**Background**

We install and service handling equipment in glass-processing halls, and build much of it ourselves. Our crews and customers move single upright panes between racks, washing lines and trolleys. Two people do this by hand today, and turn the pane from portrait to landscape on the floor. We need a crane-hung vacuum lifter for glass panes with a powered quarter turn, worked by one person.

**Goals**

- Carry an upright pane of 280 kg whose centre lies up to 50 mm from the lifter's own.
- Take clean, dry panes from 1.0 x 1.0 m to 2.0 x 3.0 m.
- Turn a pane 90 degrees in its own plane in under 8 s, and keep it there if air or power fails.
- Hang a full pane within 3 degrees of plumb.
- Grip with twice the rated load at the alarm vacuum, and still hold the pane if one suction point leaks.
- Keep that twofold grip for 5 minutes after air and power fail, and sound an alarm.
- Release only by a deliberate two-handed act.

**Constraints**

- Indoor use only, to EN 13155 and ISO 13851.
- It hangs from existing 500 kg chain hoists. Their swivel hook is 20 mm thick, with a bowl of 36 mm and a throat of 30 mm.
- The halls supply air at 6 bar and 230 V. Electrical power is 60 W at most.
- Own mass: 130 kg at most.
- Depth: 500 mm at most, to pass between racks. From the hook to the lowest point, also while turning: 2.2 m at most.
- The operator may pull on it with 300 N.
- 30 a year, at a build cost near EUR 6,000 each.
- We have a general fabrication and machine shop with coating, and the usual suppliers of castings, mouldings, extrusions, sheet metal, electronics and catalogue parts.

# The design

**What the pane asks**

The pane weighs 280 x 9.81 = 2,750 N. At 50 mm off centre it twists the turning axis with 137 N m. A 2 x 3 m pane has an inertia of 280 x (2² + 3²) / 12 = 303 kg m². Bringing it to 15 degrees a second within half a second takes another 159 N m, so the drive needs about 300 N m.

**Four pads on dry glass**

An upright pane hangs by friction, which I take as 0.5. Twice the load at an alarm level of -60 kPa needs 0.18 m² of pad. Four 250 mm pads would just do, but the leaking-pad case decides. I expect about -40 kPa in the other three pads, where 250 mm pads would hold barely the pane's weight. With 300 mm pads, sealing at about 297 mm, three hold 4.2 kN, or 1.5 times the load. All four at -60 kPa hold 8.3 kN.

Each pad is an aluminium disc with a nitrile seal pulled over its rim, so a worn seal changes without unscrewing the disc. Rubber spacers let the pad settle on the glass.

**Reaching small and large panes**

Each pad sits on a 50 mm square tube that slides in a 60 mm one, with eight positions 55 mm apart. Pad centres go from 552 x 587 mm to about 958 x 1,240 mm.

An arm slides 389 mm between its stops and still needs a good overlap. Sleeves in one layer would have to start outside the hub, and their mouths would then keep the pads from coming in. I put the two diagonals in two layers, with two sleeves side by side in each. Every sleeve can then be 584 mm long and keeps 197 mm of overlap at the last position. This costs 60 mm of depth and needs two lengths of stub.

With an arm level and fully out, 690 N at 488 mm from the sleeve's mouth gives 337 N m, or about 50 MPa in the slotted tube. A spring plunger with an 8 mm pin locks each arm. If an arm is let slip, about 8 kg drops some 330 mm. A TPU buffer on a stop rod takes those 25 J.

**A quarter turn without a motor**

An electric gear drive would need 300 N m x 0.26 rad/s = 78 W before losses, which is over the power limit, and a slewing gear strains the cost aim. The halls have air, so I use standard ISO 15552 cylinders.

One 63 mm cylinder, pulling at the ends of the turn, gives 1,680 N x 117 mm = 196 N m: too little. Two on opposite crank pins, one pushing and one pulling, give 3,550 N x 117 mm = 414 N m at the ends and 586 N m midway. Two of 50 mm bore would give about 250 N m. The pair also puts almost no side force on the hub.

The crank radius of 165 mm uses 233 mm of the 250 mm stroke. Each end of the turn is the pulling piston on its cushioned cap, adjusted at the rod end. The cross leans 2.3 degrees the same way at both ends, so a pane picked up level arrives level.

**Hub and mast**

The pane hangs about 190 mm in front of the nearer bearing. With two 6208 bearings 86 mm apart, that bearing carries about 10 kN against a static rating of 19 kN. The 42CrMo4 spindle sees 570 N m there, or 91 MPa at 40 mm diameter. It is bored 10 mm, so the vacuum passes through the axis.

The cylinders stand beside the mast, within its depth, and the cabinet sits behind it. The mast is 100 x 100 x 5 mm tube. Bending stresses it to only about 10 MPa; its volume is what counts. Welded tight, it is the 5 litre vacuum reserve, which saves a tank, its brackets and their mass.

**Where the hook goes**

A tall pane rises past the hook, so the head leans forward but stops 32 mm short of the glass. The loaded lifter's centre of mass lies some 35 mm beyond the forward hook hole, nearly a metre below it: about 2 degrees of lean. The second hole, 58 mm back, suits the empty lifter. The 25 mm hook pin passes the 30 mm throat, so the lifter unhooks without undoing its nut.

**Vacuum, air and release**

An electric pump would strain the 60 W limit. A multi-stage ejector uses hall air and stops once the reserve is at -72 kPa. A latching valve joins the pads to the reserve and keeps its state without power. A 1.5 mm restrictor for each pad limits a leak.

The hose runs from the cabinet through a rotary elbow and the spindle to a manifold. One hose for each pad then runs inside sleeve and arm as a coil, where racks can't catch it. The cylinder hoses have slack loops for their swing.

The release buttons lie about 450 mm apart, one in the cabinet's left wall and one in its floor, and both must be held for 2 s. A battery feeds the alarm.

**Making thirty a year**

Thirty sets don't pay for casting patterns or press tools. Plates are laser-cut, most of them from S355, tubes are sawn and round pieces turned, then welded in jigs and powder-coated. The cabinet is folded DC01 sheet. Only the pad seal gets a mould, since its lips can't be cut.

Welding pulls bores out of true. The bearing seat is therefore bored and the cylinder lugs reamed on the welded mast. The crank plate's spindle seat is machined first, and no weld runs beside it.

**Assembly and service**

The spindle and manifold go on the cross, which is then laid face down. The mast is lowered over the spindle; then come bearings, spacers, nut and cap. The nut's socket doesn't pass the cap, so the cap goes on last. Cylinders, arms with pads, cabinet, mounting plate and head follow. The door hangs on two tongues and comes off with two screws, which gives access to the valves and speed needles.

**Check against the brief**

- 280 kg, 50 mm off centre: the drive has 414 N m against about 300. The structure awaits the EN 13155 proof load.
- Pane sizes: met. With the arms in, the pads cover 875 x 909 mm, so a 1 m pane may lie at most 45 mm off centre. For a 3 m pane the hoist body must stay about 0.9 m above the hook. The crew that installs the lifter sets the hoist's upper limit to that.
- Turn under 8 s: 233 mm at 40 mm/s is 5.8 s, to be set on test.
- Holding the turn: missed midway. At the ends, trapped air keeps the piston on its stop down to about 2 bar; its leakage is to be tested. Stopped midway, a full pane springs by some 5 degrees, because I left out a brake. Its corner then jumps 1.8 m x 0.087 = 0.16 m, so the cylinders need spring-applied rod locks before release; their extra length must be fitted in. The valves must let them open only with both sides of the pistons under pressure, or a pane whose trapped air has leaked away would swing.
- Plumb within 3 degrees: about 2 by estimate, to be tested. A pane 50 mm to one side also tilts about 2 degrees in its own plane. Left on the forward hole, the empty lifter hangs at about 6.
- Twofold grip: met by calculation, 2.7 on the most loaded pad. Friction is to be tested.
- One leaking pad: missed. The sum is 1.5, but the load is then lopsided and may use up all of it. Before release each diagonal pair of pads therefore needs its own vacuum circuit and alarm switch: at -60 kPa one pair alone holds 4.2 kN, 1.5 times the load, or 1.3 with the pane 50 mm off centre. Room for the second circuit must still be found in spindle and cabinet. The model still has the single vacuum circuit, and cylinders without rod locks or the valves for them.
- Five minutes' grip: to be tested. The most loaded pad needs -45 kPa for it. From -65 kPa to there the reserve takes 1.0 litre of air, so leakage must stay under 0.2 l/min. There is one circuit, and a break between valve and manifold vents all four pads. That would drop the pane, which the separate circuits will prevent; each has half the reserve and may leak only 0.1 l/min.
- Alarm and two-handed release: provided, to be tested. For ISO 13851 the buttons lie more than 260 mm apart and must be pressed within 0.5 s of each other; whether hand and elbow of one arm can work both is to be tried.
- Hook: met; the pin is 25 mm for a throat of 30, and the cheeks stand 52 mm apart for a 20 mm hook. With a full pane the hoist carries about 390 of its 500 kg.
- Air and power: met. Coils, lamps and relays draw at most 0.7 A x 24 V = 17 W of the 60 W allowed.
- Mass: about 110 kg by estimate, under the limit of 130, without the rod locks and the second vacuum circuit; to be weighed with them.
- Depth: met when plumb, 421 of 500 mm. Empty on the forward hole it's missed: 6 degrees over the 1.3 m from lowest pad to cabinet top add some 130 mm. Either the hook point must be made to shift with the load, or the buyer asked whether crews may hold the lifter plumb by its handle. Hook to lowest point: met, 1.93 of 2.2 m in mid-turn with the arms out.
- 300 N pull: met. The worst place is an upper corner of the handle, 165 mm from its weld, with about 65 MPa; its S235 yields at 235.
- EUR 6,000: not costed; the parts list must be priced before release. The air drive, the mast as reserve and the near absence of tooling serve it; the rod locks and the second vacuum circuit add to the cost.

design.py (build123d, millimetres) builds the pieces and their assembly, and ends with product, the parts list, where each made piece names the folder of its shop programs. Its other words: bodies: what moves as one, the first standing still; joins: how the copies of a body hold; joints: a tree, each at 0 in the pose drawn; stops: copies that meet at the end of a range; loops: pins that close a linkage; cables: drawn only; order: each copy with the way it comes from, and how far; show: about six seconds of the product at work; stands: false if it is held, hung or bolted down; mounted: what a wall, door or bench holds; carries: the load of its use; yearly: how many are made in a year; spec: the ratings, loads, sizes and flows of such a product; drives: what moves each axis; tools: tool points with their payload. Part 1 of 3:

FILE: design.py
"""Crane-hung vacuum lifter for upright glass: four pads on a telescopic cross, turned a quarter by two air cylinders."""

import math

from build123d import *

# The lifter's own frame has its origin on the hub axis, in the middle of the mast; the glass lies toward +y.

ON_FLOOR = (Align.CENTER, Align.CENTER, Align.MIN)
UNDER = (Align.CENTER, Align.CENTER, Align.MAX)
PITCH = {3: 0.5, 4: 0.7, 5: 0.8, 8: 1.25, 10: 1.5, 12: 1.75}
CLEAR = {3: 3.4, 4: 4.5, 5: 5.5, 8: 9, 10: 11, 12: 13.5}
G14, G14_PITCH, G14_CORE = 13.157, 1.337, 11.8  # ISO 228 G1/4
G38, G38_PITCH, G38_CORE = 16.662, 1.337, 15.25  # ISO 228 G3/8
LEAD_IN = 0.5

# Hook and head
HOOK_Y, HOOK_Z = 142, 1000
EMPTY_HOOK_Y = 84  # the empty lifter hangs 2 degrees from plumb on this hole, the fully loaded one on the other
HOOK_PIN_D, HOOK_HOLE_D = 25, 25.5
HOOK_HEAD_D, HOOK_HEAD_T = 40, 6
HOOK_PIN_L, HOOK_FLATS, HOOK_THREAD, HOOK_PITCH, HOOK_THREAD_TO, HOOK_WASHER_T = 98, 36, 20, 1, 87, 3
HOOK_TIP_D, COTTER_AT, COTTER_D, COTTER_HOLE = 17, 91, 2.5, 3  # a spring cotter behind the nut is the second lock
PLATE = 10
HEAD_GAP = 52
FLANGE_W, FLANGE_D, FLANGE_R, FLANGE_T = 180, 170, 20, 12
FLANGE_BOLTS = [(x, y) for x in (-70, 70) for y in (-58, 58)]
SPACER_D, SPACER_WALL, SPACER_AT = 60, 4, (54, 910)
GUSSET_W, GUSSET_H, GUSSET_Y = 50, 70, 18
BLOCK_Z, BLOCK_H = 1053, 97
CHAIN_D, CHAIN_PITCH, FALL_GAP, CHAIN_POCKET = 5, 15, 50, 14

MAST, MAST_TOP, MAST_FOOT = 100, 678, 22.5
MAST_WALL = 5
HEAD_Z = MAST_TOP + FLANGE_T + PLATE
CHEEK = [(-58, HEAD_Z), (70, HEAD_Z), (108, 928, 50), (186, 962, 45), (186, 1040, 38), (44, 1040, 45)]
TANK_PORTS = (376, 412)
SOCKET_D, SOCKET_H, SOCKET_HOLE = 24, 15, 19  # they reach into the cabinet through grommets
STRAP_L, STRAP_W, STRAP_ZS, STRAP_SCREW_X = 274, 30, (135, 465), 122
BAR_L, BAR_D, BAR_H, BAR_WALL = 550, 50, 40, 3
HANDLE_D, HANDLE_WALL, HANDLE_W, HANDLE_R = 25, 2, 500, 75
HANDLE_Y, HANDLE_SEAM, HANDLE_BOTTOM = -78, 170, -96
HANDLE_TOP = MAST_TOP - HANDLE_D / 2
BAR_HOLES, BAR_HOLE_D = [(x, HANDLE_Y + (MAST + BAR_D) / 2) for x in (-HANDLE_W / 2, HANDLE_W / 2)], HANDLE_D + 0.2

# Hub
HUB_D, HUB_FRONT, HUB_BACK = 100, -66, 55
BEARING_BORE, BEARING_D, BEARING_W = 40, 80, 18  # 6208
FRONT_BEARING_Y, REAR_BEARING_Y, SHOULDER_D = -60, 26, 72
BEARING_GAP = REAR_BEARING_Y - FRONT_BEARING_Y - BEARING_W
HUB_SEAT_L = REAR_BEARING_Y + BEARING_W - HUB_FRONT
CAP_T, CAP_BORE, CAP_CIRCLE, CAP_SCREWS, CAP_THREAD = 8, 64, 90, 6, 11
SPINDLE_FLANGE_D, SPINDLE_FLANGE_T, SPINDLE_CIRCLE, SPINDLE_SCREWS = 96, 12, 74, 6
PILOT_D, SPINDLE_BORE, NOSE_D, NOSE_Y = 50, 10, 30, -88
SEAT_D, SHANK_D = 40.01, 39.98  # k6 under the rear bearing; it slides there over g6, on which the nut clamps the front one
THREAD_END_Y, RELIEF_Y, RELIEF_W, RELIEF_D, NUT_PITCH, NUT_WASHER_T = -80, -59, 3, 37.7, 1.5, 2.5  # M40 x 1.5
MANIFOLD_D, MANIFOLD_L, MANIFOLD_SCREW_R, MANIFOLD_FLAT = 50, 76, 18, 23
MANIFOLD_PORTS = (19, 63)  # from its face: front arms, rear arms
RING_GROOVE, RING_SEAT_H = (21.4, 16), 1.5  # O-ring 16 x 2, squeezed 25%; the inner wall bears it against the vacuum
SPOT_FACE_D = 20
RESTRICTOR = 1.5  # in each manifold fitting and cylinder elbow; an open pad or a pulled hose leaks 17 l/min

# Rotation: two ISO 15552 cylinders on a two-pin crank, one pushing while the other pulls
BORE, STROKE, ROD_D, CYL_SQUARE, CYL_SCREWS = 63, 250, 20, 75, 56.5
CYL_CAP, CYL_BODY, CYL_EYE, CYL_NECK = 42, 121 + STROKE, 32, 37
CYL_CLOSED, ROD_END_L, PORT_FROM_END = 518, 64, 18
CRANK_R, TURN = 165, 90
LEAN = 2.3  # of the cross, the same way at both ends: a pane that is picked up level arrives level
CRANK_X, CRANK_RISE = (CRANK_R * f(math.radians(TURN / 2)) for f in (math.cos, math.sin))
TRAVEL = 2 * CRANK_RISE  # less than the stroke: each end is the pulling piston on its rear cap, and is set by that cylinder's rod end
PIVOT_Z = CRANK_RISE + CYL_CLOSED
PIN_D, PIN_PLAY, EYE_W, BALL_W = 16, 0.04, 40, 21  # ISO 15552 MP4 for bore 63: CD 16, EW 40
LUG_GAP = EYE_W + 1
LUG = [(0, 0), (0, -97), (8, -97), (22, -56, 6), (85, -59, 16), (85, 0, 28)]
LUG_HOLE = (CRANK_X - MAST / 2, PIVOT_Z - MAST_TOP)
CRANK_BOSS_D, CRANK_T = 36, 15
CRANK_SPIGOT_D, CRANK_SPIGOT_L = 4, 5  # it lies 1.5 d from the plate's edge and only locates the pin; the weld round the boss carries
SEAT_W, SEAT_CUT, WELD_RELIEF = 100, 1, 2  # the spindle's flange bears on a faced band, and no weld runs beside it
AIR_MPA = 0.6
PUSH, PULL = (AIR_MPA * math.pi / 4 * area for area in (BORE**2, BORE**2 - ROD_D**2))

# Cross: an arm's own frame has X outward along it, Y across and Z toward the glass
ARM_ANGLE, ARM_OFFSET, PAD_REACH = 58.2, 80, 560
SLEEVE, SLEEVE_WALL, SLEEVE_L, CROSS_Y = 60, 4, 584, 58
FRONT_LAYER, REAR_LAYER = CROSS_Y + SLEEVE / 2, CROSS_Y + 1.5 * SLEEVE
ARM, ARM_WALL = 50, 3
ARM_STEP, STEPS_IN, STEPS_OUT = 55, 3, 4
ARM_IN, ARM_OUT = STEPS_IN * ARM_STEP, STEPS_OUT * ARM_STEP
OVERRUN = 2  # the stops lie this far past the first and last index slot, so that the plunger always finds them
ARM_HEEL = ARM_IN + OVERRUN - SLEEVE_L / 2  # meets the end plate when the arm is in
END_T, END_L, END_W = 6, 230, 64
END_WINDOW = SLEEVE - 2 * SLEEVE_WALL + 1  # stays clear of the bore wherever it is welded
PLUNGER_AT, PLUNGER_BOSS_D, PLUNGER_BOSS_H, PLUNGER_PIN, PLUNGER_LIFT = 265, 28, 14, 8, 8
INDEX_SLOT, PLUNGER_HOLE = (8.5, 12), 17  # along and across the arm, which may lie 1.4 aside in its sleeve
STOP_D, STOP_OFFSET, STOP_BACK = 10, 122, 8  # the stop rod beside each arm
STOP_THREADS, STOP_TAIL, BLOCK_NUT_T = (18, 32), 14, 5  # M10 at the buffer and in the block
GUIDE_HOLE = 16  # clears the rod however the arm shifts and twists in its sleeve, so that the rod isn't bent
ROD_BLOCK_R, ROD_BLOCK_L, GUIDE_AT, ROD_BLOCK_AT = 18, 25, 190, 528
BUFFER_D, BUFFER_BORE, BUFFER_L, BUFFER_WASHER_T = 20, 9.6, 50, 2  # 90 Shore A: it takes the 25 J of a dropped arm in 17 mm and with 4 kN
BUFFER_AT = GUIDE_AT - ARM_OUT - OVERRUN - BUFFER_L  # it meets the guide when the arm is out
STOP_HEEL = BUFFER_AT - BUFFER_WASHER_T - STOP_TAIL
STOP_L = ROD_BLOCK_AT + ROD_BLOCK_L - STOP_HEEL
HOSE_CLIP_AT, HOSE_CLIP_H, HOSE_BACK = -135, 12, 18
HOSE_ENTRY, COIL_AT, STUB_EXIT = -270, 130, 52  # each pad's hose runs inside sleeve and arm
HEEL_NOTCH = (33, 20)  # clears the hose's grommet when the arm is in
CRANK_SKEW = math.radians(ARM_ANGLE + LEAN - TURN / 2)
CRANK_PINS = [(k * CRANK_R * math.cos(CRANK_SKEW), k * CRANK_R * math.sin(CRANK_SKEW)) for k in (1, -1)]
INNER_WALL = ARM_OFFSET - SLEEVE / 2
WELD_SIDE = [(SEAT_W / 2 + WELD_RELIEF, INNER_WALL - WELD_RELIEF), (SEAT_W / 2 + 3 * WELD_RELIEF, INNER_WALL)]
CRANK_HALF = [*[(s, -t) for s, t in WELD_SIDE], (92, -INNER_WALL), (105, 16, 12), (188, 16, 12), (200, INNER_WALL), *WELD_SIDE[::-1]]
SPINDLE_Y = CROSS_Y + CRANK_T - SEAT_CUT + SPINDLE_FLANGE_T

# Pads
PAD_D, DISC_D, DISC_T, BOSS_D, BOSS_H = 300, 262, 12, 164, 7
PAD_PLATE_Y, PAD_PLATE_T, PAD_SQUARE, LOBE_R, PAD_WAIST = 182, 8, 100, 22, 54
PAD_BOLTS = [(x * PAD_SQUARE / 2, y * PAD_SQUARE / 2) for x in (-1, 1) for y in (-1, 1)]
PAD_SPACER_D, PAD_SPACER_T, PAD_THREAD, PAD_DRILL = 28, 5, 13, 15.5
PAD_BUSH_D, PAD_BUSH_L, PAD_BUSH_HOLE = 14, 12, 14.6  # the screws clamp these bushes, which leaves the rubber spacers squeezed 20%
PAD_Y = PAD_PLATE_Y + PAD_BUSH_L
SIDE_PORT_R, SEAL_BACK_R, LIP_Z = 95, 115, 37
DISC_FACE = BOSS_H + DISC_T
FACE_Z, GROOVE_Z, SEAL_PORT_D, GROOVE_RS, CHANNELS = 24, 22, 16, range(20, 115, 15), 8
SEAL_STRETCH = 3  # the seal's pocket is this much smaller across than the disc
INNER_LIP_Z, CHANNEL_R = 26, 130  # the channels cross the inner lip, so the vacuum acts out to the outer one

# Cabinet: a tray and a door, each with a welded rim, and a foam gasket between the rims
CAB_W, CAB_H, CAB_DEPTH, DOOR_DEPTH, CAB_Z = 300, 400, 98, 20, 300
RIM_W, RIM_T, DOOR_GAP, GASKET_W, GASKET_T = 10, 4, 4, 8, 6  # the gasket is squeezed by a third
SHEET, BEND_R, CORNER_GAP, RELIEF = 1.5, 3, 0.2, 1
CAB_BACK = -MAST / 2 - PLATE
CAB_FLOOR = CAB_Z - CAB_H / 2
RIM_Y = CAB_BACK - CAB_DEPTH
DOOR_RIM_Y = RIM_Y - RIM_T - DOOR_GAP
DOOR_Y = DOOR_RIM_Y - RIM_T - DOOR_DEPTH
PANEL_HOLE, CONTROL_Y, FLOOR_Y = 22.3, -112, -136
# The two release buttons lie 450 apart, in left wall and floor, and 260 or more from the stop button (ISO 13851)
CONTROLS = dict(free_a=460, gauge=405, green=360, red=326, suck=292, turn=256, stop=200, main=146)  # left wall
FLOOR = dict(mains=-72, sounder=2, air=86, free_b=122)
VENTS = dict(valve=(42, -144), ejector=(61, -144), drain=(106, -113))  # exhausts and condensate are piped out through the floor
WEEP_X, WEEP_D = -120, 6
STUD_D, STUD_L, STUD_FLANGE_T, EARTH_NUT_T = 5, 16, 1, 4.7  # a welded earth stud each in cabinet, door and mounting plate
EARTH_X, DECK_STUD_Z, DOOR_STUD = -36, 130, (-10, 150)
DOOR_XS, EAR_W, EAR_DROP, DOOR_SPACER_D = (-100, 100), 14, 7, 12  # the door hangs on two tongues under the roof, and is screwed to two ears under the floor
TONGUE_T, TONGUE_H, TONGUE_ROOT, NOSE_L, NOSE_H = 4, 17, 20, 8, 6
HOSE_HOLES = [(x, z) for x in (-64, 64) for z in (385, 416)]
TANK_WINDOW, GROMMET_HOLE = 28, 14
DECK_W, DECK_H, DECK_T, DECK_GAP = 276, 364, 4, 8  # mounting plate
DECK_Y = CAB_BACK - SHEET - DECK_GAP - DECK_T
CAB_SCREWS = [(x, z) for x in (-STRAP_SCREW_X, STRAP_SCREW_X) for z in STRAP_ZS]
FOOT_T, PORT_H, UNIT_H = 4, 58, 44  # the bought units' feet, hose mouths and bodies
UNITS = {  # middle on the plate, and the two screws from there
    "turn valve": ((0, 462), [(-104, 0), (104, 0)]),
    "ejector": ((116, 366), [(0, -74), (0, 74)]),
    "regulator": ((116, 215), [(0, -62), (0, 62)]),
    "suction valve": ((68, 326), [(0, -42), (0, 42)]),
    "filter": ((74, 205), [(0, -52), (0, 52)]),
}
VALVE_H, SPEED_PORTS, SPEED_MOUTH = 27, [(-28.5, 13), (28.5, 13)], (8.5, -13)  # a speed valve on each outlet of the turn valve
BOWL = (-36, 36, 36, 26)  # the regulator's: middle, diameter, length, height of its axis
PORT_ELBOW, ROTARY_ELBOW, OUTLET_ELBOW = (14, 24), (20, 24), (17, 24)  # height of the hose's axis, length of the leg
BLOCK_AT, BLOCK_SIZE, BLOCK_PORTS, BLOCK_GALLERY = (33, 190), (40, 110, 25), (39, 13, -13, -39), 10  # sensor block
BLOCK_SCREWS = [(-14, 26), (14, -26)]
RAIL_AT, RAIL_L, RAIL_SCREWS, BREAKER_X, SUPPLY_X = (-38, 190), 100, (-35, 35), -62, -16  # EN 60715 TH35
BOARD_AT, BOARD_W, BOARD_H, BOARD_T, BOARD_GAP = (-22, 308), 120, 100, 1.6, 8
BOARD_HOLES = [(x * (BOARD_W / 2 - 5), y * (BOARD_H / 2 - 5)) for x in (-1, 1) for y in (-1, 1)]
SOCKETS = {  # keyed plugs on the board
    **{name: (-53, 33 - 13 * k) for k, name in enumerate(("free_a", "green", "red", "suck", "turn", "stop"))},
    "left coil": (-25, 43), "right coil": (25, 43), "ejector": (53, 28), "suction valve": (53, 4), "air switch": (53, -14), "switch": (53, -30),
    "sounder": (4, -43), "power": (22, -43), "free_b": (39, -43),
}
HOSE_D, MAIN_HOSE_D, LEAD_D, MAINS_D, FITTING_H = 8, 10, 4, 5, 18
PAYLOAD_KG, OFF_CENTRE = 280, 50  # the rated pane, and how far its middle may lie from the hub axis
POSE = math.radians(ARM_ANGLE + LEAN)
HUB_HEIGHT = PAD_REACH * math.sin(POSE) - ARM_OFFSET * math.cos(POSE) + PAD_D / 2


def outline(corners, plane=Plane.XY):
    """A sketch through corners (x, y), or (x, y, radius) where one is rounded."""
    with BuildSketch(plane) as sketch:
        with BuildLine():
            Polyline(*[c[:2] for c in corners], close=True)
        make_face()
        for x, y, radius in (c for c in corners if len(c) == 3):
            fillet(sketch.vertices().sort_by_distance((x, y, 0))[0], radius)
    return sketch.sketch


def turned(profile):
    """A solid of revolution about Z from its half section (radius, z)."""
    section = outline(profile, Plane.XZ)
    with BuildPart() as part:
        revolve(section, Axis.Z)
    return part.part


def ring(outer, inner, length, edge=0):
    with BuildPart() as part:
        with BuildSketch():
            Circle(outer / 2)
            Circle(inner / 2, mode=Mode.SUBTRACT)
        extrude(amount=length)
        if edge:
            chamfer(part.edges().filter_by(GeomType.CIRCLE), edge)
    return part.part


def box_section(width, height, wall, plane=Plane.XY):
    """EN 10219 hollow section: the outer corner radius is twice the wall."""
    with BuildSketch(plane) as sketch:
        RectangleRounded(width, height, 2 * wall)
        RectangleRounded(width - 2 * wall, height - 2 * wall, wall, mode=Mode.SUBTRACT)
    return sketch.sketch


def circle_of(diameter, count, start=0):
    return [(diameter / 2 * math.cos(a), diameter / 2 * math.sin(a)) for a in (math.radians(start + 360 * k / count) for k in range(count))]


# ---------------------------------------------------------------- head


def make_head_cheek():
    shape = outline([(c[0], c[1] - HEAD_Z, *c[2:]) for c in CHEEK])
    with BuildPart() as part:
        extrude(shape, PLATE, dir=(0, 0, 1))
        with Locations(*[(y, HOOK_Z - HEAD_Z, PLATE) for y in (EMPTY_HOOK_Y, HOOK_Y)]):
            Hole(HOOK_HOLE_D / 2)
    return part.part


def flange(thickness, hole):
    with BuildPart() as part:
        with BuildSketch():
            RectangleRounded(FLANGE_W, FLANGE_D, FLANGE_R)
            with Locations(*FLANGE_BOLTS):
                Circle(hole / 2, mode=Mode.SUBTRACT)
        extrude(amount=thickness)
    return part.part


def make_head_foot():
    return flange(PLATE, CLEAR[12])


def make_head_gusset():
    shape = outline([(0, 0), (GUSSET_W, 0), (GUSSET_W, 8), (8, GUSSET_H), (0, GUSSET_H)])
    with BuildPart() as part:
        extrude(shape, PLATE, dir=(0, 0, 1))
    return part.part


def make_head_rib():
    with BuildPart() as part:
        Box(HEAD_GAP, GUSSET_H, PLATE, align=(Align.CENTER, Align.MIN, Align.MIN))
    return part.part


def make_head_spacer():
    return ring(SPACER_D, SPACER_D - 2 * SPACER_WALL, HEAD_GAP)


HOOK_GRIP = HEAD_GAP + 2 * PLATE - 0.5
HOOK_RELIEF = (HOOK_GRIP, 2, HOOK_THREAD - 1.6)  # station, width, diameter
HOOK_PIN = [(0, -HOOK_HEAD_T), (HOOK_HEAD_D / 2 - 1, -HOOK_HEAD_T), (HOOK_HEAD_D / 2, 1 - HOOK_HEAD_T), (HOOK_HEAD_D / 2, 0), (HOOK_PIN_D / 2, 0), (HOOK_PIN_D / 2, HOOK_GRIP - LEAD_IN),
            (HOOK_PIN_D / 2 - LEAD_IN, HOOK_GRIP), (HOOK_THREAD / 2, HOOK_GRIP), (HOOK_THREAD / 2, HOOK_THREAD_TO - 1), (HOOK_THREAD / 2 - 1, HOOK_THREAD_TO),
            (HOOK_TIP_D / 2, HOOK_THREAD_TO), (HOOK_TIP_D / 2, HOOK_PIN_L - 1), (HOOK_TIP_D / 2 - 1, HOOK_PIN_L), (0, HOOK_PIN_L)]


def make_hook_pin():
    """A spanner holds it by the flats on its head."""
    with BuildPart() as part:
        add(turned(HOOK_PIN))
        with BuildSketch(Plane.XY.offset(HOOK_RELIEF[0])):
            Circle(HOOK_PIN_D)
            Circle(HOOK_RELIEF[2] / 2, mode=Mode.SUBTRACT)
        extrude(amount=HOOK_RELIEF[1], mode=Mode.SUBTRACT)
        with BuildSketch():
            Circle(HOOK_HEAD_D)
            Rectangle(2 * HOOK_HEAD_D, HOOK_FLATS, mode=Mode.SUBTRACT)
        extrude(amount=-HOOK_HEAD_T, mode=Mode.SUBTRACT)
        with Locations(Pos(0, 0, COTTER_AT) * Rot(0, 90, 0)):
            Hole(COTTER_HOLE / 2)
    return part.part


# ---------------------------------------------------------------- mast


def make_mast_tube():
    section = box_section(MAST, MAST, MAST_WALL, Plane.XY.offset(MAST_FOOT))
    with BuildPart() as part:
        extrude(section, MAST_TOP - MAST_FOOT)
        with BuildSketch(Plane.XZ):
            Circle(HUB_D / 2)
        extrude(amount=MAST, both=True, mode=Mode.SUBTRACT)
        with BuildSketch(Plane.XZ):
            with Locations(*[(0, z) for z in TANK_PORTS]):
                Circle(SOCKET_HOLE / 2)
        extrude(amount=MAST, mode=Mode.SUBTRACT)
    return part.part


def make_mast_flange():
    return flange(FLANGE_T, 12)


def hub_profile(seat_d=BEARING_D):
    length, mouth = HUB_BACK - HUB_FRONT, BEARING_D / 2 + 1
    return [(mouth, 0), (HUB_D / 2 - 1, 0), (HUB_D / 2, 1), (HUB_D / 2, length - 1), (HUB_D / 2 - 1, length),
            (SHOULDER_D / 2, length), (SHOULDER_D / 2, HUB_SEAT_L), (seat_d / 2, HUB_SEAT_L), (seat_d / 2, mouth - seat_d / 2)]


def make_hub_housing():
    """Both bearings sit in one bore, 80 H7, which is finished after welding."""
    with BuildPart() as part:
        add(turned(hub_profile()))
        with BuildSketch():
            with Locations(*circle_of(CAP_CIRCLE, CAP_SCREWS)):
                Circle(5 / 2)
        extrude(amount=CAP_THREAD, mode=Mode.SUBTRACT)
        with BuildSketch():
            with Locations(*circle_of(CAP_CIRCLE, CAP_SCREWS)):
                Circle((5 - PITCH[5]) / 2)
        extrude(amount=CAP_THREAD + 3, mode=Mode.SUBTRACT)
    return part.part


def make_cylinder_lug():
    shape = outline(LUG)
    with BuildPart() as part:
        extrude(shape, PLATE, dir=(0, 0, 1))
        with Locations((*LUG_HOLE, PLATE)):
            Hole(PIN_D / 2)
    return part.part


def make_cross_bar():
    section = box_section(BAR_D, BAR_H, BAR_WALL, Plane.YZ)
    with BuildPart() as part:
        extrude(section, BAR_L / 2, both=True)
        with Locations(*BAR_HOLES):
            Hole(BAR_HOLE_D / 2)
    return part.part


def make_cabinet_strap():
    with BuildPart() as part:
        with BuildSketch():
            RectangleRounded(STRAP_L, STRAP_W, 5)
            with Locations((-STRAP_SCREW_X, 0), (STRAP_SCREW_X, 0)):
                Circle(8 / 2, mode=Mode.SUBTRACT)
        extrude(amount=PLATE)
    return part.part


TANK_SOCKET = [(G14 / 2, -MAST_WALL), (SOCKET_HOLE / 2 - 0.6, -MAST_WALL), (SOCKET_HOLE / 2 - 0.1, LEAD_IN - MAST_WALL), (SOCKET_HOLE / 2 - 0.1, 0),
               (SOCKET_D / 2, 0), (SOCKET_D / 2, SOCKET_H - LEAD_IN), (SOCKET_D / 2 - LEAD_IN, SOCKET_H), (G14 / 2, SOCKET_H)]


def make_tank_socket():
    return turned(TANK_SOCKET)


def handle_half(leg):
    """A U of tube that opens toward -Y, its ends on the X axis."""
    with BuildPart() as part:
        with BuildLine() as path:
            FilletPolyline((-HANDLE_W / 2, 0), (-HANDLE_W / 2, leg), (HANDLE_W / 2, leg), (HANDLE_W / 2, 0), radius=HANDLE_R)
        with BuildSketch(Plane((-HANDLE_W / 2, 0, 0), z_dir=(0, 1, 0))):
            Circle(HANDLE_D / 2)
            Circle(HANDLE_D / 2 - HANDLE_WALL, mode=Mode.SUBTRACT)
        sweep(path=path.line)
    return part.part


def make_upper_handle():
    return handle_half(HANDLE_TOP - HANDLE_SEAM)


def make_lower_handle():
    return handle_half(HANDLE_SEAM - HANDLE_BOTTOM)


# ---------------------------------------------------------------- hub

CAP_SPIGOT = FRONT_BEARING_Y - HUB_FRONT
BEARING_CAP = [(CAP_BORE / 2, -CAP_T), (HUB_D / 2 - LEAD_IN, -CAP_T), (HUB_D / 2, LEAD_IN - CAP_T), (HUB_D / 2, 0), (BEARING_D / 2 - 0.05, 0),
               (BEARING_D / 2 - 0.05, CAP_SPIGOT - LEAD_IN), (BEARING_D / 2 - 0.55, CAP_SPIGOT), (CAP_BORE / 2, CAP_SPIGOT)]
OUTER_SPACER, INNER_SPACER = (BEARING_D - 0.2, SHOULDER_D), (PILOT_D - 1, BEARING_BORE + 0.2)


def make_bearing_cap():
    with BuildPart() as part:
        add(turned(BEARING_CAP))
        with Locations(*circle_of(CAP_CIRCLE, CAP_SCREWS)):
            Hole(CLEAR[5] / 2)
    return part.part


def make_outer_spacer():
    return ring(*OUTER_SPACER, BEARING_GAP, LEAD_IN)


def make_inner_spacer():
    return ring(*INNER_SPACER, BEARING_GAP, LEAD_IN)


# Stations on the spindle, from the back of its flange
SHOULDER_AT, RELIEF_AT, THREAD_TO, SPINDLE_L = (SPINDLE_Y - y for y in (REAR_BEARING_Y + BEARING_W, RELIEF_Y, THREAD_END_Y, NOSE_Y))
SEAT_TO = SHOULDER_AT + BEARING_W
NOSE_THREAD, NOSE_DRILL, MANIFOLD_THREAD = 12, 17, 11
MANIFOLD_SCREWS = circle_of(2 * MANIFOLD_SCREW_R, 2, ARM_ANGLE)
SPINDLE_BOLTS = circle_of(SPINDLE_CIRCLE, SPINDLE_SCREWS, 30)


def spindle_profile(seat_d=SEAT_D, shank_d=SHANK_D):
    r, pilot = SPINDLE_FLANGE_D / 2, PILOT_D / 2 - 0.015
    return [(0, 0), (r - 1, 0), (r, 1), (r, SPINDLE_FLANGE_T), (pilot, SPINDLE_FLANGE_T), (pilot, SHOULDER_AT - LEAD_IN), (pilot - LEAD_IN, SHOULDER_AT),
            (seat_d / 2, SHOULDER_AT), (seat_d / 2, SEAT_TO), (shank_d / 2, SEAT_TO + LEAD_IN), (shank_d / 2, RELIEF_AT), (BEARING_BORE / 2, RELIEF_AT + RELIEF_W),
            (BEARING_BORE / 2, THREAD_TO - 1.2), (BEARING_BORE / 2 - 1.2, THREAD_TO), (NOSE_D / 2, THREAD_TO), (NOSE_D / 2, SPINDLE_L - 1), (NOSE_D / 2 - 1, SPINDLE_L), (0, SPINDLE_L)]


def make_spindle():
    """Hollow: the vacuum runs through it from the rotary elbow to the manifold."""
    with BuildPart() as part:
        add(turned(spindle_profile()))
        with BuildSketch(Plane.XY.offset(RELIEF_AT)):
            Circle(PILOT_D / 2)
            Circle(RELIEF_D / 2, mode=Mode.SUBTRACT)
        extrude(amount=RELIEF_W, mode=Mode.SUBTRACT)
        Hole(SPINDLE_BORE / 2)
        with Locations((0, 0, SPINDLE_L)):
            CounterBoreHole(G38_CORE / 2, G38 / 2, NOSE_THREAD, NOSE_DRILL)
        with Locations(*SPINDLE_BOLTS):
            Hole(CLEAR[10] / 2)
        with Locations(*[(x, -y) for x, y in MANIFOLD_SCREWS]):
            Cylinder(5 / 2, MANIFOLD_THREAD, align=ON_FLOOR, mode=Mode.SUBTRACT)
            Cylinder((5 - PITCH[5]) / 2, MANIFOLD_THREAD + 3, align=ON_FLOOR, mode=Mode.SUBTRACT)
    return part.part


PORT_THREAD = 11
MANIFOLD_TURNS = (0, 2 * ARM_ANGLE)
MANIFOLD_MOUTHS = [Rot(0, 0, turn + half) * Pos(MANIFOLD_FLAT, 0, z) * Rot(0, 90, 0) for z, turn in zip(MANIFOLD_PORTS, MANIFOLD_TURNS) for half in (0, 180)]
MANIFOLD_GRIP, MANIFOLD_SINK_D = 46, 9.5
MANIFOLD_BORE_L = MANIFOLD_PORTS[1] + 7


def make_manifold():
    """Its X lies along the front arms; each port has a flat for its fitting's seal."""
    with BuildPart() as part:
        Cylinder(MANIFOLD_D / 2, MANIFOLD_L, align=ON_FLOOR)
        chamfer(part.edges().filter_by(GeomType.CIRCLE), LEAD_IN)
        Cylinder(SPINDLE_BORE / 2, MANIFOLD_BORE_L, align=ON_FLOOR, mode=Mode.SUBTRACT)
        add(ring(*RING_GROOVE, RING_SEAT_H), mode=Mode.SUBTRACT)
        with Locations(*[(x, y, MANIFOLD_L) for x, y in MANIFOLD_SCREWS]):
            CounterBoreHole(CLEAR[5] / 2, MANIFOLD_SINK_D / 2, MANIFOLD_L - MANIFOLD_GRIP)
        with Locations(*MANIFOLD_MOUTHS):
            Cylinder(SPOT_FACE_D / 2, 5, align=ON_FLOOR, mode=Mode.SUBTRACT)
            CounterBoreHole(G14_CORE / 2, G14 / 2, PORT_THREAD, MANIFOLD_FLAT)
    return part.part


CLIP_AT = LUG_GAP + 2 * PLATE + 1.2  # room for plate, weld and coat tolerances
CLIP_GROOVE = (12, 1.5)  # DIN 6799 12
CYLINDER_PIN = [(0, -4), (10.5, -4), (11, -3.5), (11, 0), ((PIN_D - PIN_PLAY) / 2, 0), ((PIN_D - PIN_PLAY) / 2, CLIP_AT + 4.5), (PIN_D / 2 - 1, CLIP_AT + 5.5), (0, CLIP_AT + 5.5)]


def make_cylinder_pin():
    with BuildPart() as part:
        add(turned(CYLINDER_PIN))
        with BuildSketch(Plane.XY.offset(CLIP_AT)):
            Circle(PIN_D)
            Circle(CLIP_GROOVE[0] / 2, mode=Mode.SUBTRACT)
        extrude(amount=CLIP_GROOVE[1], mode=Mode.SUBTRACT)
    return part.part


# ---------------------------------------------------------------- cross and arms


def make_sleeve():
    """Its mouth is at +X; the holes for plunger and hose are in the wall at -Y, which faces the hub."""
    section = box_section(SLEEVE, SLEEVE, SLEEVE_WALL, Plane.YZ)
    with BuildPart() as part:
        extrude(section, SLEEVE_L / 2, both=True)
        with BuildSketch(Plane.XZ):
            with Locations((PLUNGER_AT, 0)):
                Circle(PLUNGER_HOLE / 2)
            with Locations((HOSE_ENTRY, 0)):
                Circle(GROMMET_HOLE / 2)
        extrude(amount=SLEEVE, mode=Mode.SUBTRACT)
    return part.part


def make_end_plate():
    """Frames the mouth of one sleeve and closes the heel of its neighbour."""
    with BuildPart() as part:
        with BuildSketch():
            RectangleRounded(END_L, END_W, 4)
            with Locations((ARM_OFFSET, 0)):
                RectangleRounded(END_WINDOW, END_WINDOW, SLEEVE_WALL, mode=Mode.SUBTRACT)
        extrude(amount=END_T)
    return part.part


def make_crank_plate():
    shape = outline(CRANK_HALF + [(-c[0], -c[1], *c[2:]) for c in CRANK_HALF])
    with BuildPart() as part:
        extrude(shape, CRANK_T, dir=(0, 0, 1))
        with BuildSketch(Plane.XY.offset(CRANK_T)):
            Rectangle(SEAT_W, 2 * INNER_WALL)
        extrude(amount=-SEAT_CUT, mode=Mode.SUBTRACT)
        Hole(PILOT_D / 2)
        with Locations(*SPINDLE_BOLTS):
            Hole(10 / 2)
        with Locations(*CRANK_PINS):
            Hole(CRANK_SPIGOT_D / 2)
    return part.part


JOURNAL_AT = CROSS_Y - BALL_W / 2
CRANK_PIN_L, CRANK_THREAD = JOURNAL_AT + BALL_W + 0.2, 17
SPIGOT_R = CRANK_SPIGOT_D / 2 - 0.05
CRANK_PIN = [(0, -CRANK_SPIGOT_L), (SPIGOT_R - LEAD_IN, -CRANK_SPIGOT_L), (SPIGOT_R, LEAD_IN - CRANK_SPIGOT_L), (SPIGOT_R, 0), (CRANK_BOSS_D / 2, 0), (CRANK_BOSS_D / 2, JOURNAL_AT - 13),
             (11, JOURNAL_AT - 6), (11, JOURNAL_AT), ((PIN_D - PIN_PLAY) / 2, JOURNAL_AT), ((PIN_D - PIN_PLAY) / 2, CRANK_PIN_L - LEAD_IN), (PIN_D / 2 - LEAD_IN, CRANK_PIN_L), (0, CRANK_PIN_L)]


def make_crank_pin():
    with BuildPart() as part:
        add(turned(CRANK_PIN))
        with Locations((0, 0, CRANK_PIN_L)):
            CounterBoreHole((8 - PITCH[8]) / 2, 8 / 2, CRANK_THREAD, CRANK_THREAD + 4)
    return part.part


def make_plunger_boss():
    """Tapped M16 x 1.5 for the index plunger."""
    with BuildPart() as part:
        add(ring(PLUNGER_BOSS_D, 16, PLUNGER_BOSS_H))
        chamfer(part.edges().filter_by(GeomType.CIRCLE).group_by(SortBy.RADIUS)[-1], LEAD_IN)
    return part.part


def rod_block(tube, hole):
    """Stands on the wall of a tube of that size; its origin is the stop rod's axis."""
    with BuildPart() as part:
        with BuildSketch():
            Circle(ROD_BLOCK_R)
            split(bisect_by=Plane.YZ)
            Rectangle(STOP_OFFSET - ARM_OFFSET - tube / 2, 2 * ROD_BLOCK_R, align=(Align.MAX, Align.CENTER))
            Circle(hole / 2, mode=Mode.SUBTRACT)
        extrude(amount=ROD_BLOCK_L)
    return part.part


def make_rod_guide():
    return rod_block(SLEEVE, GUIDE_HOLE)


def make_rod_block():
    return rod_block(ARM, STOP_D)


def make_stop_rod():
    """Solid, and threaded at both ends; it slides with its arm and keeps it in its sleeve."""
    with BuildPart() as part:
        Cylinder(STOP_D / 2, STOP_L, align=ON_FLOOR)
        chamfer(part.edges().filter_by(GeomType.CIRCLE), LEAD_IN)
    return part.part


def make_rod_buffer():
    """Polyurethane tube that grips the stop rod and catches an arm that is let slip."""
    return ring(BUFFER_D, BUFFER_BORE, BUFFER_L)


INDEX_SLOTS = [PLUNGER_AT + step * ARM_STEP - PAD_REACH for step in range(-STEPS_OUT, STEPS_IN + 1)]
STUB_L = {layer: PAD_PLATE_Y - layer for layer in (FRONT_LAYER, REAR_LAYER)}
STUB_HOLES = {FRONT_LAYER: Plane((0, ARM / 2 - ARM_WALL, STUB_EXIT), z_dir=(0, 1, 0)), REAR_LAYER: Plane((ARM / 2 - ARM_WALL, 0, 0), z_dir=(1, 0, 0))}  # toward the pad's port


def arm_tube(hand):
    """Its origin is the middle of the mitre, where the stub turns off toward +Z; the index slots face the hub."""
    section = box_section(ARM, ARM, ARM_WALL, Plane.YZ.offset(ARM_HEEL - PAD_REACH))
    with BuildPart() as part:
        extrude(section, PAD_REACH - ARM_HEEL + ARM)
        split(bisect_by=Plane((0, 0, 0), z_dir=(-1, 0, -1)))
        with BuildSketch(Plane.XZ):
            with Locations(*[(x, 0) for x in INDEX_SLOTS]):
                SlotOverall(INDEX_SLOT[1], INDEX_SLOT[0], rotation=90)
            with Locations((ARM_HEEL - PAD_REACH, 0)):
                SlotOverall(2 * HEEL_NOTCH[0], HEEL_NOTCH[1])
        extrude(amount=hand * ARM, mode=Mode.SUBTRACT)
    return part.part


def make_front_arm_tube():
    return arm_tube(1)


def make_rear_arm_tube():
    return arm_tube(-1)


def stub(layer):
    section = box_section(ARM, ARM, ARM_WALL, Plane.XY.offset(-ARM))
    with BuildPart() as part:
        extrude(section, ARM + STUB_L[layer])
        split(bisect_by=Plane((0, 0, 0), z_dir=(1, 0, 1)))
        with BuildSketch(STUB_HOLES[layer]):
            Circle(GROMMET_HOLE / 2)
        extrude(amount=ARM_WALL, mode=Mode.SUBTRACT)
    return part.part


def make_long_stub():
    return stub(FRONT_LAYER)


def make_short_stub():
    return stub(REAR_LAYER)


# ---------------------------------------------------------------- pads


def make_pad_plate():
    half, depth = PAD_SQUARE / 2, PAD_WAIST - PAD_SQUARE / 2
    scoop = (half**2 + depth**2 - LOBE_R**2) / (2 * (LOBE_R - depth))  # radius of the flank that touches two lobes
    flank, lobe = Vector(PAD_WAIST + scoop, 0), Vector(half, half)
    touch = lobe + (flank - lobe).normalized() * LOBE_R
    with BuildPart() as part:
        with BuildSketch():
            with BuildLine():
                for quarter in range(4):
                    a, b, c, d, e = (Vector(p).rotate(Axis.Z, 90 * quarter) for p in ((touch.X, -touch.Y), (PAD_WAIST, 0), touch, lobe + lobe.normalized() * LOBE_R, (touch.Y, touch.X)))
                    ThreePointArc(a, b, c)
                    ThreePointArc(c, d, e)
            make_face()
            with Locations(*PAD_BOLTS):
                Circle(PAD_BUSH_HOLE / 2, mode=Mode.SUBTRACT)
        extrude(amount=PAD_PLATE_T)
    return part.part


def make_pad_spacer():
    return ring(PAD_SPACER_D, PAD_BUSH_D, PAD_SPACER_T)


PAD_DISC = [(0, 0), (BOSS_D / 2 - 1, 0), (BOSS_D / 2, 1), (BOSS_D / 2, BOSS_H), (DISC_D / 2 - 1, BOSS_H), (DISC_D / 2, BOSS_H + 1),
            (DISC_D / 2, DISC_FACE - 1), (DISC_D / 2 - 1, DISC_FACE), (0, DISC_FACE)]


def make_pad_disc():
    with BuildPart() as part:
        add(turned(PAD_DISC))
        with Locations((SIDE_PORT_R, 0)):
            Hole(G14 / 2)
        with Locations(*PAD_BOLTS):
            Cylinder(8 / 2, PAD_THREAD, align=ON_FLOOR, mode=Mode.SUBTRACT)
            Cylinder((8 - PITCH[8]) / 2, PAD_DRILL, align=ON_FLOOR, mode=Mode.SUBTRACT)
    return part.part


SEAL_BACK = [(SEAL_BACK_R, BOSS_H), (SEAL_BACK_R + 0.5, 3), (136, 3, 12), (146, 20, 25), (PAD_D / 2, LIP_Z)]
INNER_LIP = [(123, GROOVE_Z, 0.5), (126.5, INNER_LIP_Z - 0.5), (126, INNER_LIP_Z), (122, FACE_Z)]  # thin and slanted, it folds into the recess round the face
SEAL_LIPS = [(PAD_D / 2 - 1.5, LIP_Z), (142, 21.5), (136, 14), (134.5, 14), (133.5, GROOVE_Z), *INNER_LIP, (0, FACE_Z)]
SEAL_POCKET = [(max(r - SEAL_STRETCH / 2, 0), z) for r, z in PAD_DISC[:3:-1]]


def make_pad_seal():
    """A wear part, pulled over the disc's rim, on which the vacuum seals it: outer lip, notched inner lip and a grooved face that bears on the glass."""
    with BuildPart() as part:
        add(turned(SEAL_BACK + SEAL_LIPS + SEAL_POCKET))
        with BuildSketch(Plane.XY.offset(GROOVE_Z)):
            for radius in reversed(GROOVE_RS):
                Circle(radius + 2)
                Circle(radius - 2, mode=Mode.SUBTRACT)
            Circle(GROOVE_RS[0] / 2)
            with PolarLocations(0, CHANNELS):
                Rectangle(CHANNEL_R, 5, align=(Align.MIN, Align.CENTER))
        extrude(amount=INNER_LIP_Z - GROOVE_Z, mode=Mode.SUBTRACT)
        with Locations((SIDE_PORT_R, 0)):
            Hole(SEAL_PORT_D / 2)
    return part.part


# ---------------------------------------------------------------- cabinet


def tray(depth, back=(), left=(), floor=()):
    """A sheet with its four edges folded up toward +Z, and its holes."""
    outer = BEND_R + SHEET  # the corners meet inside edge to inside edge, and are welded tight and dressed; the beads are left out
    with BuildPart() as part:
        Box(CAB_W - 2 * outer, CAB_H - 2 * outer, SHEET, align=ON_FLOOR)
        for turn, across, along in ((0, CAB_W, CAB_H), (90, CAB_H, CAB_W), (180, CAB_W, CAB_H), (270, CAB_H, CAB_W)):
            plane = Plane.XZ.rotated((0, 0, turn))
            with BuildSketch(plane):
                with Locations((across / 2 - outer, outer)):
                    Circle(outer)
                    Circle(BEND_R, mode=Mode.SUBTRACT)
                    Rectangle(outer, outer, align=(Align.MIN, Align.MAX), mode=Mode.INTERSECT)
                with Locations((across / 2, outer)):
                    Rectangle(SHEET, RELIEF, align=(Align.MAX, Align.MIN))
            extrude(amount=along / 2 - outer, both=True)
            with BuildSketch(plane):
                with Locations((across / 2, depth)):
                    Rectangle(SHEET, depth - outer - RELIEF, align=(Align.MAX, Align.MAX))
            extrude(amount=along / 2 - SHEET - CORNER_GAP, both=True)
        for plane, holes, reach in ((Plane.XY, back, SHEET), (Plane.YZ, left, -CAB_W), (Plane.XZ, floor, CAB_H)):
            if holes:
                with BuildSketch(plane):
                    for u, v, d in holes:
                        with Locations((u, v)):
                            Circle(d / 2)
                extrude(amount=reach, mode=Mode.SUBTRACT)
    return part.part


# Holes as (across, along, diameter): in the back from its middle, in the walls from the back
OUTLET = (BLOCK_AT[0], DECK_Y - BLOCK_SIZE[2] - OUTLET_ELBOW[0])
BACK_HOLES = [(x, z - CAB_Z, d) for spots, d in ((CAB_SCREWS, CLEAR[8]), (HOSE_HOLES, GROMMET_HOLE), ([(0, z) for z in TANK_PORTS], TANK_WINDOW)) for x, z in spots]
LEFT_HOLES = [(z - CAB_Z, CAB_BACK - CONTROL_Y, PANEL_HOLE) for z in CONTROLS.values()]
FLOOR_HOLES = [(x, CAB_BACK - y, d) for spots, d in (([(x, FLOOR_Y) for x in FLOOR.values()], PANEL_HOLE), ([OUTLET, *VENTS.values()], GROMMET_HOLE), ([(WEEP_X, FLOOR_Y)], WEEP_D)) for x, y in spots]
EARS = [(x, -CAB_H / 2 - EAR_DROP) for x in DOOR_XS]


def make_cabinet():
    return tray(CAB_DEPTH, BACK_HOLES, LEFT_HOLES, FLOOR_HOLES)


def make_cabinet_door():
    return tray(DOOR_DEPTH)


def rim(hole):
    """A flat frame on a tray's edge; the screws in its ears lie outside the gasket."""
    with BuildPart() as part:
        with BuildSketch():
            RectangleRounded(CAB_W, CAB_H, SHEET)
            with Locations(*[(x, -CAB_H / 2) for x in DOOR_XS]):
                SlotCenterToCenter(2 * EAR_DROP, EAR_W, rotation=90)
            RectangleRounded(CAB_W - 2 * RIM_W, CAB_H - 2 * RIM_W, RIM_T, mode=Mode.SUBTRACT)
            with Locations(*EARS):
                Circle(hole / 2, mode=Mode.SUBTRACT)
        extrude(amount=RIM_T)
    return part.part


def make_cabinet_rim():
    return rim(4)


def make_door_rim():
    return rim(CLEAR[4])


def make_door_gasket():
    with BuildPart() as part:
        with BuildSketch():
            RectangleRounded(CAB_W - RIM_W + GASKET_W, CAB_H - RIM_W + GASKET_W, RIM_T)
            RectangleRounded(CAB_W - RIM_W - GASKET_W, CAB_H - RIM_W - GASKET_W, RIM_T, mode=Mode.SUBTRACT)
        extrude(amount=GASKET_T)
    return part.part


def make_door_spacer():
    """The screw draws the door onto it, which sets the gasket's squeeze."""
    return ring(DOOR_SPACER_D, CLEAR[4], DOOR_GAP)


def make_door_tongue():
    """Its origin is the roof's front edge. The door's rim hangs behind its nose, and stays there with the screws out."""
    nose = 2 * RIM_T + DOOR_GAP
    shape = outline([(-TONGUE_ROOT, -SHEET), (-TONGUE_ROOT, -TONGUE_H, 5), (nose + NOSE_L, -TONGUE_H, 5), (nose + NOSE_L, NOSE_H - RIM_W), (nose + 2, NOSE_H - RIM_W),
                     (nose, NOSE_H / 2 - RIM_W), (nose, -RIM_W), (0, -RIM_W), (0, -SHEET)])
    with BuildPart() as part:
        extrude(shape, TONGUE_T, dir=(0, 0, 1))
    return part.part


UNIT_SCREWS = [(x + u, z + v) for (x, z), screws in UNITS.values() for u, v in screws]
BLOCK_BOLTS = [(BLOCK_AT[0] + u, BLOCK_AT[1] + v) for u, v in BLOCK_SCREWS]
RAIL_BOLTS = [(RAIL_AT[0] + u, RAIL_AT[1]) for u in RAIL_SCREWS]
BOARD_POSTS = [(BOARD_AT[0] + u, BOARD_AT[1] + v) for u, v in BOARD_HOLES]
DECK_TAPS = [(x, z - CAB_Z, size) for spots, size in ((UNIT_SCREWS + BLOCK_BOLTS + RAIL_BOLTS, 4), (BOARD_POSTS, 3)) for x, z in spots]


def make_mounting_plate():
    with BuildPart() as part:
        with BuildSketch():
            RectangleRounded(DECK_W, DECK_H, 5)
            for x, y, d in [*BACK_HOLES, *DECK_TAPS]:
                with Locations((x, y)):
                    Circle(d / 2, mode=Mode.SUBTRACT)
        extrude(amount=DECK_T)
    return part.part


BLOCK_PORT_DEPTH, GALLERY_Z, GALLERY_L = 18, 9, BLOCK_SIZE[1] / 2 - BLOCK_PORTS[-1]


def make_sensor_block():
    """One gallery on the pad side of suction valve and filter, for switch and gauge."""
    _, length, height = BLOCK_SIZE
    with BuildPart() as part:
        Box(*BLOCK_SIZE, align=ON_FLOOR)
        with Locations(*[(0, y, height) for y in BLOCK_PORTS]):
            CounterBoreHole(G14_CORE / 2, G14 / 2, PORT_THREAD, BLOCK_PORT_DEPTH)
        with Locations(Pos(0, length / 2, GALLERY_Z) * Rot(-90, 0, 0)):
            CounterBoreHole(BLOCK_GALLERY / 2, G14_CORE / 2, PORT_THREAD + 3, GALLERY_L)
            Hole(G14 / 2, PORT_THREAD)
        with Locations(*BLOCK_SCREWS):
            Hole(CLEAR[4] / 2)
    return part.part


def make_relay_board():
    with BuildPart() as part:
        with BuildSketch():
            Rectangle(BOARD_W, BOARD_H)
            with Locations(*BOARD_HOLES):
                Circle(3.2 / 2, mode=Mode.SUBTRACT)
        extrude(amount=BOARD_T)
    return part.part


# ---------------------------------------------------------------- bought: fasteners and fittings


def shank(d, length):
    return turned([(0, 0), (0, -length), (d / 2 - 0.5, -length), (d / 2, 0.5 - length), (d / 2, 0)])


def hexagon(flats, height, bore=0):
    corner = flats / math.sqrt(3)
    envelope = turned([(bore / 2, 0), (flats / 2, 0), (corner + 0.1, 0.08 * flats), (corner + 0.1, height - 0.08 * flats), (flats / 2, height), (bore / 2, height)])
    with BuildPart() as part:
        with BuildSketch():
            RegularPolygon(corner, 6)
        extrude(amount=height)
        add(envelope, mode=Mode.INTERSECT)
    return part.part


def hex_screw(d, length):
    """ISO 4017."""
    with BuildPart() as part:
        add(hexagon(*{8: (13, 5.3), 12: (18, 7.5)}[d]))
        add(shank(d, length))
    return part.part


def socket_screw(d, length, button=False):
    """ISO 4762, or ISO 7380 with a button head."""
    head, key = {3: (5.5, 2.5), 4: (7, 3), 5: (8.5, 4), 8: (13, 6), 10: (16, 8)}[d]
    if button:
        head, key, high = 1.9 * d, key - 1 + 0.5 * (d == 4), 0.55 * d
        crown = [(0, 0), (head / 2, 0), (head / 2, 0.15 * high), (0.45 * head, 0.4 * high), (0.2 * head, high), (0, high)]
    else:
        high = d
        crown = [(0, 0), (head / 2, 0), (head / 2, 0.9 * d), (head / 2 - 0.09 * d, d), (0, d)]
    with BuildPart() as part:
        add(turned(crown))
        add(shank(d, length))
        with BuildSketch(Plane.XY.offset(high)):
            RegularPolygon(key / 2, 6, major_radius=False)
        extrude(amount=-0.55 * high, mode=Mode.SUBTRACT)
    return part.part


def shaft_nut(outer, thread_d, height):
    """GUK: four slots for a hook spanner or a pin socket, and a nylon locking ring."""
    with BuildPart() as part:
        add(ring(outer, thread_d, height, LEAD_IN))
        with PolarLocations(outer / 2, 4):
            Box(5, 6, height, align=ON_FLOOR, mode=Mode.SUBTRACT)
    return part.part


def make_lock_nut():
    """ISO 7040 M10."""
    with BuildPart() as part:
        add(hexagon(16, 8.4, STOP_D))
        add(turned([(STOP_D / 2, 8.4), (7.5, 8.4), (6.4, 11.4), (STOP_D / 2, 11.4)]))
    return part.part


def make_earth_stud():
    return turned([(0, 0), (3.25, 0), (3.25, STUD_FLANGE_T), (STUD_D / 2, STUD_FLANGE_T), (STUD_D / 2, STUD_L - LEAD_IN), (STUD_D / 2 - LEAD_IN, STUD_L), (0, STUD_L)])


def make_cotter():
    """Its straight leg lies along X, and its hump springs over the hook pin's tip."""
    hump, knee, eye, slant = (HOOK_TIP_D + COTTER_D) / 2, 2.5, 6, math.sqrt(0.5)
    with BuildPart() as part:
        with BuildLine() as path:
            start = Vector(-hump - 2 * knee, hump) * slant
            wire = lead = Line(start + Vector(-3, 3), start)
            for radius, angle in ((knee, 90), (hump, -90), (knee, 90)):
                wire = JernArc(wire @ 1, wire % 1, radius, angle)
            wire = Line(wire @ 1, wire @ 1 + (wire % 1) * (eye + eye / slant - hump))
            wire = JernArc(wire @ 1, wire % 1, eye, -225)
            Line(wire @ 1, (-HOOK_TIP_D, 0))
        with BuildSketch(Plane(lead @ 0, z_dir=lead % 0)):
            Circle(COTTER_D / 2)
        sweep(path=path.line)
    return part.part


def make_e_clip():
    with BuildPart() as part:
        with BuildSketch():
            Circle(23 / 2)
            Circle(CLIP_GROOVE[0] / 2, mode=Mode.SUBTRACT)
            Rectangle(23, 10.3, align=(Align.MIN, Align.CENTER), mode=Mode.SUBTRACT)
        extrude(amount=1.3)
    return part.part


def make_o_ring():
    with BuildPart() as part:
        Torus(9, 1)
    return part.part

def make_board_post():
    with BuildPart() as part:
        add(hexagon(5.5, BOARD_GAP))
        add(shank(3, 6))
        with Locations((0, 0, BOARD_GAP)):
            Hole(3 / 2, 6.5)
    return part.part


def grommet_for(wall, inside=HOSE_D + 0.2, hole=GROMMET_HOLE):
    r, bore = hole / 2, inside / 2
    return turned([(bore, -1.5), (r + 1, -1.5), (r + 1, 0), (r, 0), (r, wall), (r + 2, wall), (r + 2, wall + 1.5), (bore, wall + 1.5)])


def make_hose_clip():
    with BuildPart() as part:
        Box(24, 8, 2, align=ON_FLOOR)
        with BuildSketch(Plane.YZ):
            Rectangle(6, HOSE_CLIP_H, align=(Align.CENTER, Align.MIN))
            with Locations((0, HOSE_CLIP_H)):
                Circle(HOSE_D / 2 + 2)
                Circle(HOSE_D / 2 + 0.1, mode=Mode.SUBTRACT)
        extrude(amount=5, both=True)
    return part.part


SCREEN_THREAD = 3.5


def make_port_screen():
    """Screwed into the disc; its head keys the seal's port to the disc's."""
    with BuildPart() as part:
        Cylinder(SEAL_PORT_D / 2 - 0.25, 2.5, align=ON_FLOOR)
        add(shank(G14, SCREEN_THREAD))
        with BuildSketch():
            RegularPolygon(2, 6, major_radius=False)
            with PolarLocations(4.2, 6, 30):
                Circle(1.3)
        extrude(amount=SCREEN_THREAD, both=True, mode=Mode.SUBTRACT)
    return part.part


def fitting(hose, height, barrel=14, bore=6):
    """Push-in fitting with a G1/4 stud, which seals on z = 0."""
    with BuildPart() as part:
        add(hexagon(17, 7))
        Cylinder(barrel / 2, height, align=ON_FLOOR)
        add(shank(G14, 8))
        with Locations((0, 0, height)):
            CounterBoreHole(min(hose, bore) / 2, hose / 2 + 0.1, 12)
    return part.part


def make_port_plug():
    with BuildPart() as part:
        Cylinder(9, 5, align=ON_FLOOR)
        add(shank(G14, 8))
        with BuildSketch(Plane.XY.offset(5)):
            RegularPolygon(3, 6, major_radius=False)
        extrude(amount=-5, mode=Mode.SUBTRACT)
    return part.part


def make_vacuum_switch():
    with BuildPart() as part:
        add(hexagon(17, 7))
        add(shank(G14, 8))
        with Locations((0, 0, 7)):
            Cylinder(8, 22, align=ON_FLOOR)
        Cylinder(4, PORT_H - BLOCK_SIZE[2], align=ON_FLOOR)
    return part.part


def elbow(flats, hose, axis_h, leg, stud, bore=6):
    """Banjo on a threaded stud; the hose leaves along +X."""
    with BuildPart() as part:
        add(hexagon(flats, 5))
        add(shank(stud, 8))
        Cylinder(flats / 2 - 0.5, axis_h + hose / 2 + 4, align=ON_FLOOR)
        with BuildSketch(Plane.YZ):
            with Locations((0, axis_h)):
                Circle(hose / 2 + 2)
        extrude(amount=leg)
        with Locations(Pos(leg, 0, axis_h) * Rot(0, 90, 0)):
            Hole(hose / 2 + 0.1, leg)
        with Locations((0, 0, axis_h)):
            Cylinder(bore / 2, axis_h + 8, align=UNDER, mode=Mode.SUBTRACT)
    return part.part


def make_rotary_stud():
    with BuildPart() as part:
        add(hexagon(22, 7))
        add(shank(G38, 8))
        add(turned([(0, 7), (6, 7), (6, 10), (8, 10), (8, 13), (0, 13)]))
        Hole(4)
    return part.part


def make_rotary_elbow():
    axis_h, leg = ROTARY_ELBOW
    with BuildPart() as part:
        add(turned([(6.03, 7.2), (11, 7.2), (11, axis_h + 9, 3), (0, axis_h + 9), (0, axis_h + 4), (4, axis_h + 4), (4, 13.05), (8.03, 13.05), (8.03, 9.95), (6.03, 9.95)]))
        with BuildSketch(Plane.YZ.offset(6)):
            with Locations((0, axis_h)):
                Circle(MAIN_HOSE_D / 2 + 1.8)
        extrude(amount=leg - 6)
        with Locations(Pos(leg, 0, axis_h) * Rot(0, 90, 0)):
            Hole(MAIN_HOSE_D / 2 + 0.1, leg)
    return part.part


# ---------------------------------------------------------------- bought: hoist, cylinders, bearings, plungers


def make_hook_block():
    shield = outline([(-14, 0, 10), (14, 0, 10), (42, 34, 40), (42, BLOCK_H, 5), (-42, BLOCK_H, 5), (-42, 34, 40)], Plane.YZ)
    with BuildPart() as part:
        extrude(shield, 21, both=True)
        fillet(part.faces().sort_by(Axis.X)[0].edges() + part.faces().sort_by(Axis.X)[-1].edges(), 4)
        with Locations(Pos(0, 0, 65) * Rot(0, 90, 0)):
            Cylinder(17, 48)
            Cylinder(7, 56)
        with Locations((0, -FALL_GAP / 2, BLOCK_H), (0, FALL_GAP / 2, BLOCK_H)):
            Hole(10, CHAIN_POCKET)
            with Locations((0, 0, 8.5 - CHAIN_POCKET)):
                Cylinder(3, 24, rotation=(0, 90, 0))
        Cylinder(8.05, 20, align=ON_FLOOR, mode=Mode.SUBTRACT)
        with Locations((0, 0, 20)):
            Cylinder(13, 10.1, align=ON_FLOOR, mode=Mode.SUBTRACT)
    return part.part


def make_hook():
    """Its origin is the hook pin's axis, and its throat of 30 passes that pin; the collar on its shank turns on the block's thrust bearing."""
    seat, thick, back, shank_z = 18, 10, 35, BLOCK_Z - HOOK_Z
    rise, bow = seat - HOOK_PIN_D / 2, seat + thick
    with BuildPart() as part:
        with BuildSketch(Plane.XY.offset(rise)):
            with Locations((0, bow)):
                Circle(thick)
        revolve(axis=Axis((0, 0, rise), (-1, 0, 0)), revolution_arc=180 + back)
        with Locations((0, bow, rise)):
            Cone(thick, 4, 9, align=ON_FLOOR)
        with Locations(Pos(0, 0, rise) * Rot(-back, 0, 0) * Pos(0, -bow, 0)):
            Cone(thick, 8, 30, align=ON_FLOOR)
        with Locations((0, 0, shank_z - 9)):
            Cone(9, 14, 8, align=ON_FLOOR)
        with Locations((0, 0, shank_z - 2)):
            Cylinder(8, 24, align=ON_FLOOR)
        with Locations((0, 0, shank_z + 20)):
            Cylinder(12.5, 10, align=ON_FLOOR)
        with Locations(Pos(0, 15, 29) * Rot(27, 0, 0)):
            Box(8, 1.5, 40)
    return part.part


def chain(links):
    with BuildPart() as link:
        with BuildSketch(Plane.YZ):
            SlotOverall(CHAIN_PITCH + 2 * CHAIN_D, 17, rotation=90)
            SlotOverall(CHAIN_PITCH - 1, 7, rotation=90, mode=Mode.SUBTRACT)
        extrude(amount=CHAIN_D / 2, both=True)
        fillet(link.edges().group_by(Axis.X)[0] + link.edges().group_by(Axis.X)[-1], 1.8)
    with BuildPart() as part:
        with Locations(*[Pos(0, 0, CHAIN_PITCH / 2 + CHAIN_D + k * CHAIN_PITCH) * Rot(0, 0, 90 * k) for k in range(links)]):
            add(link.part)
    return part.part


CYL_BOLTS = [(x * CYL_SCREWS / 2, y * CYL_SCREWS / 2) for x in (-1, 1) for y in (-1, 1)]


def make_cylinder_barrel():
    with BuildPart() as part:
        with BuildSketch():
            RectangleRounded(CYL_SQUARE - 3, CYL_SQUARE - 3, 8)
            with PolarLocations(CYL_SQUARE / 2, 4):
                with Locations((0, -16), (0, 16)):
                    Rectangle(12, 6, mode=Mode.SUBTRACT)  # sensor slots
            Circle(BORE / 2, mode=Mode.SUBTRACT)
        extrude(amount=CYL_BODY - 2 * CYL_CAP)
    return part.part


def cylinder_cap(front):
    """Its outer face is z = 0 and its G3/8 port looks along -X."""
    with BuildPart() as part:
        with BuildSketch():
            RectangleRounded(CYL_SQUARE, CYL_SQUARE, 7)
            with Locations(*[(x, y) for x, y in circle_of(CYL_SQUARE + 6, 4) if x > -1]):
                Circle(7, mode=Mode.SUBTRACT)
        extrude(amount=-CYL_CAP)
        with Locations(*CYL_BOLTS):
            Hole(8 / 2, 17)
        with Locations(Pos(-CYL_SQUARE / 2, 0, -PORT_FROM_END) * Rot(0, -90, 0)):
            CounterBoreHole(4, G38 / 2, 12, 21)
        with Locations((-18, 0, -PORT_FROM_END)):
            Hole(4, CYL_CAP - PORT_FROM_END)
        if front:
            Cylinder(45 / 2, 28, align=ON_FLOOR)
            with Locations((0, 0, 28)):
                Hole(ROD_D / 2 + 0.03)
    return part.part


ROD_TIP = 32


def make_piston_rod():
    """Its origin is the shoulder of the M16 x 1.5 thread."""
    piston = CYL_NECK + CYL_CAP + STROKE
    top = CYL_NECK + CYL_BODY - CYL_CAP
    return turned([(0, -ROD_TIP), (7, -ROD_TIP), (8, 1 - ROD_TIP), (8, 0), (ROD_D / 2, 0), (ROD_D / 2, piston), (BORE / 2 - 0.05, piston), (BORE / 2 - 0.05, top), (0, top)])


SWIVEL_T, SWIVEL_SEAT = 11, 5
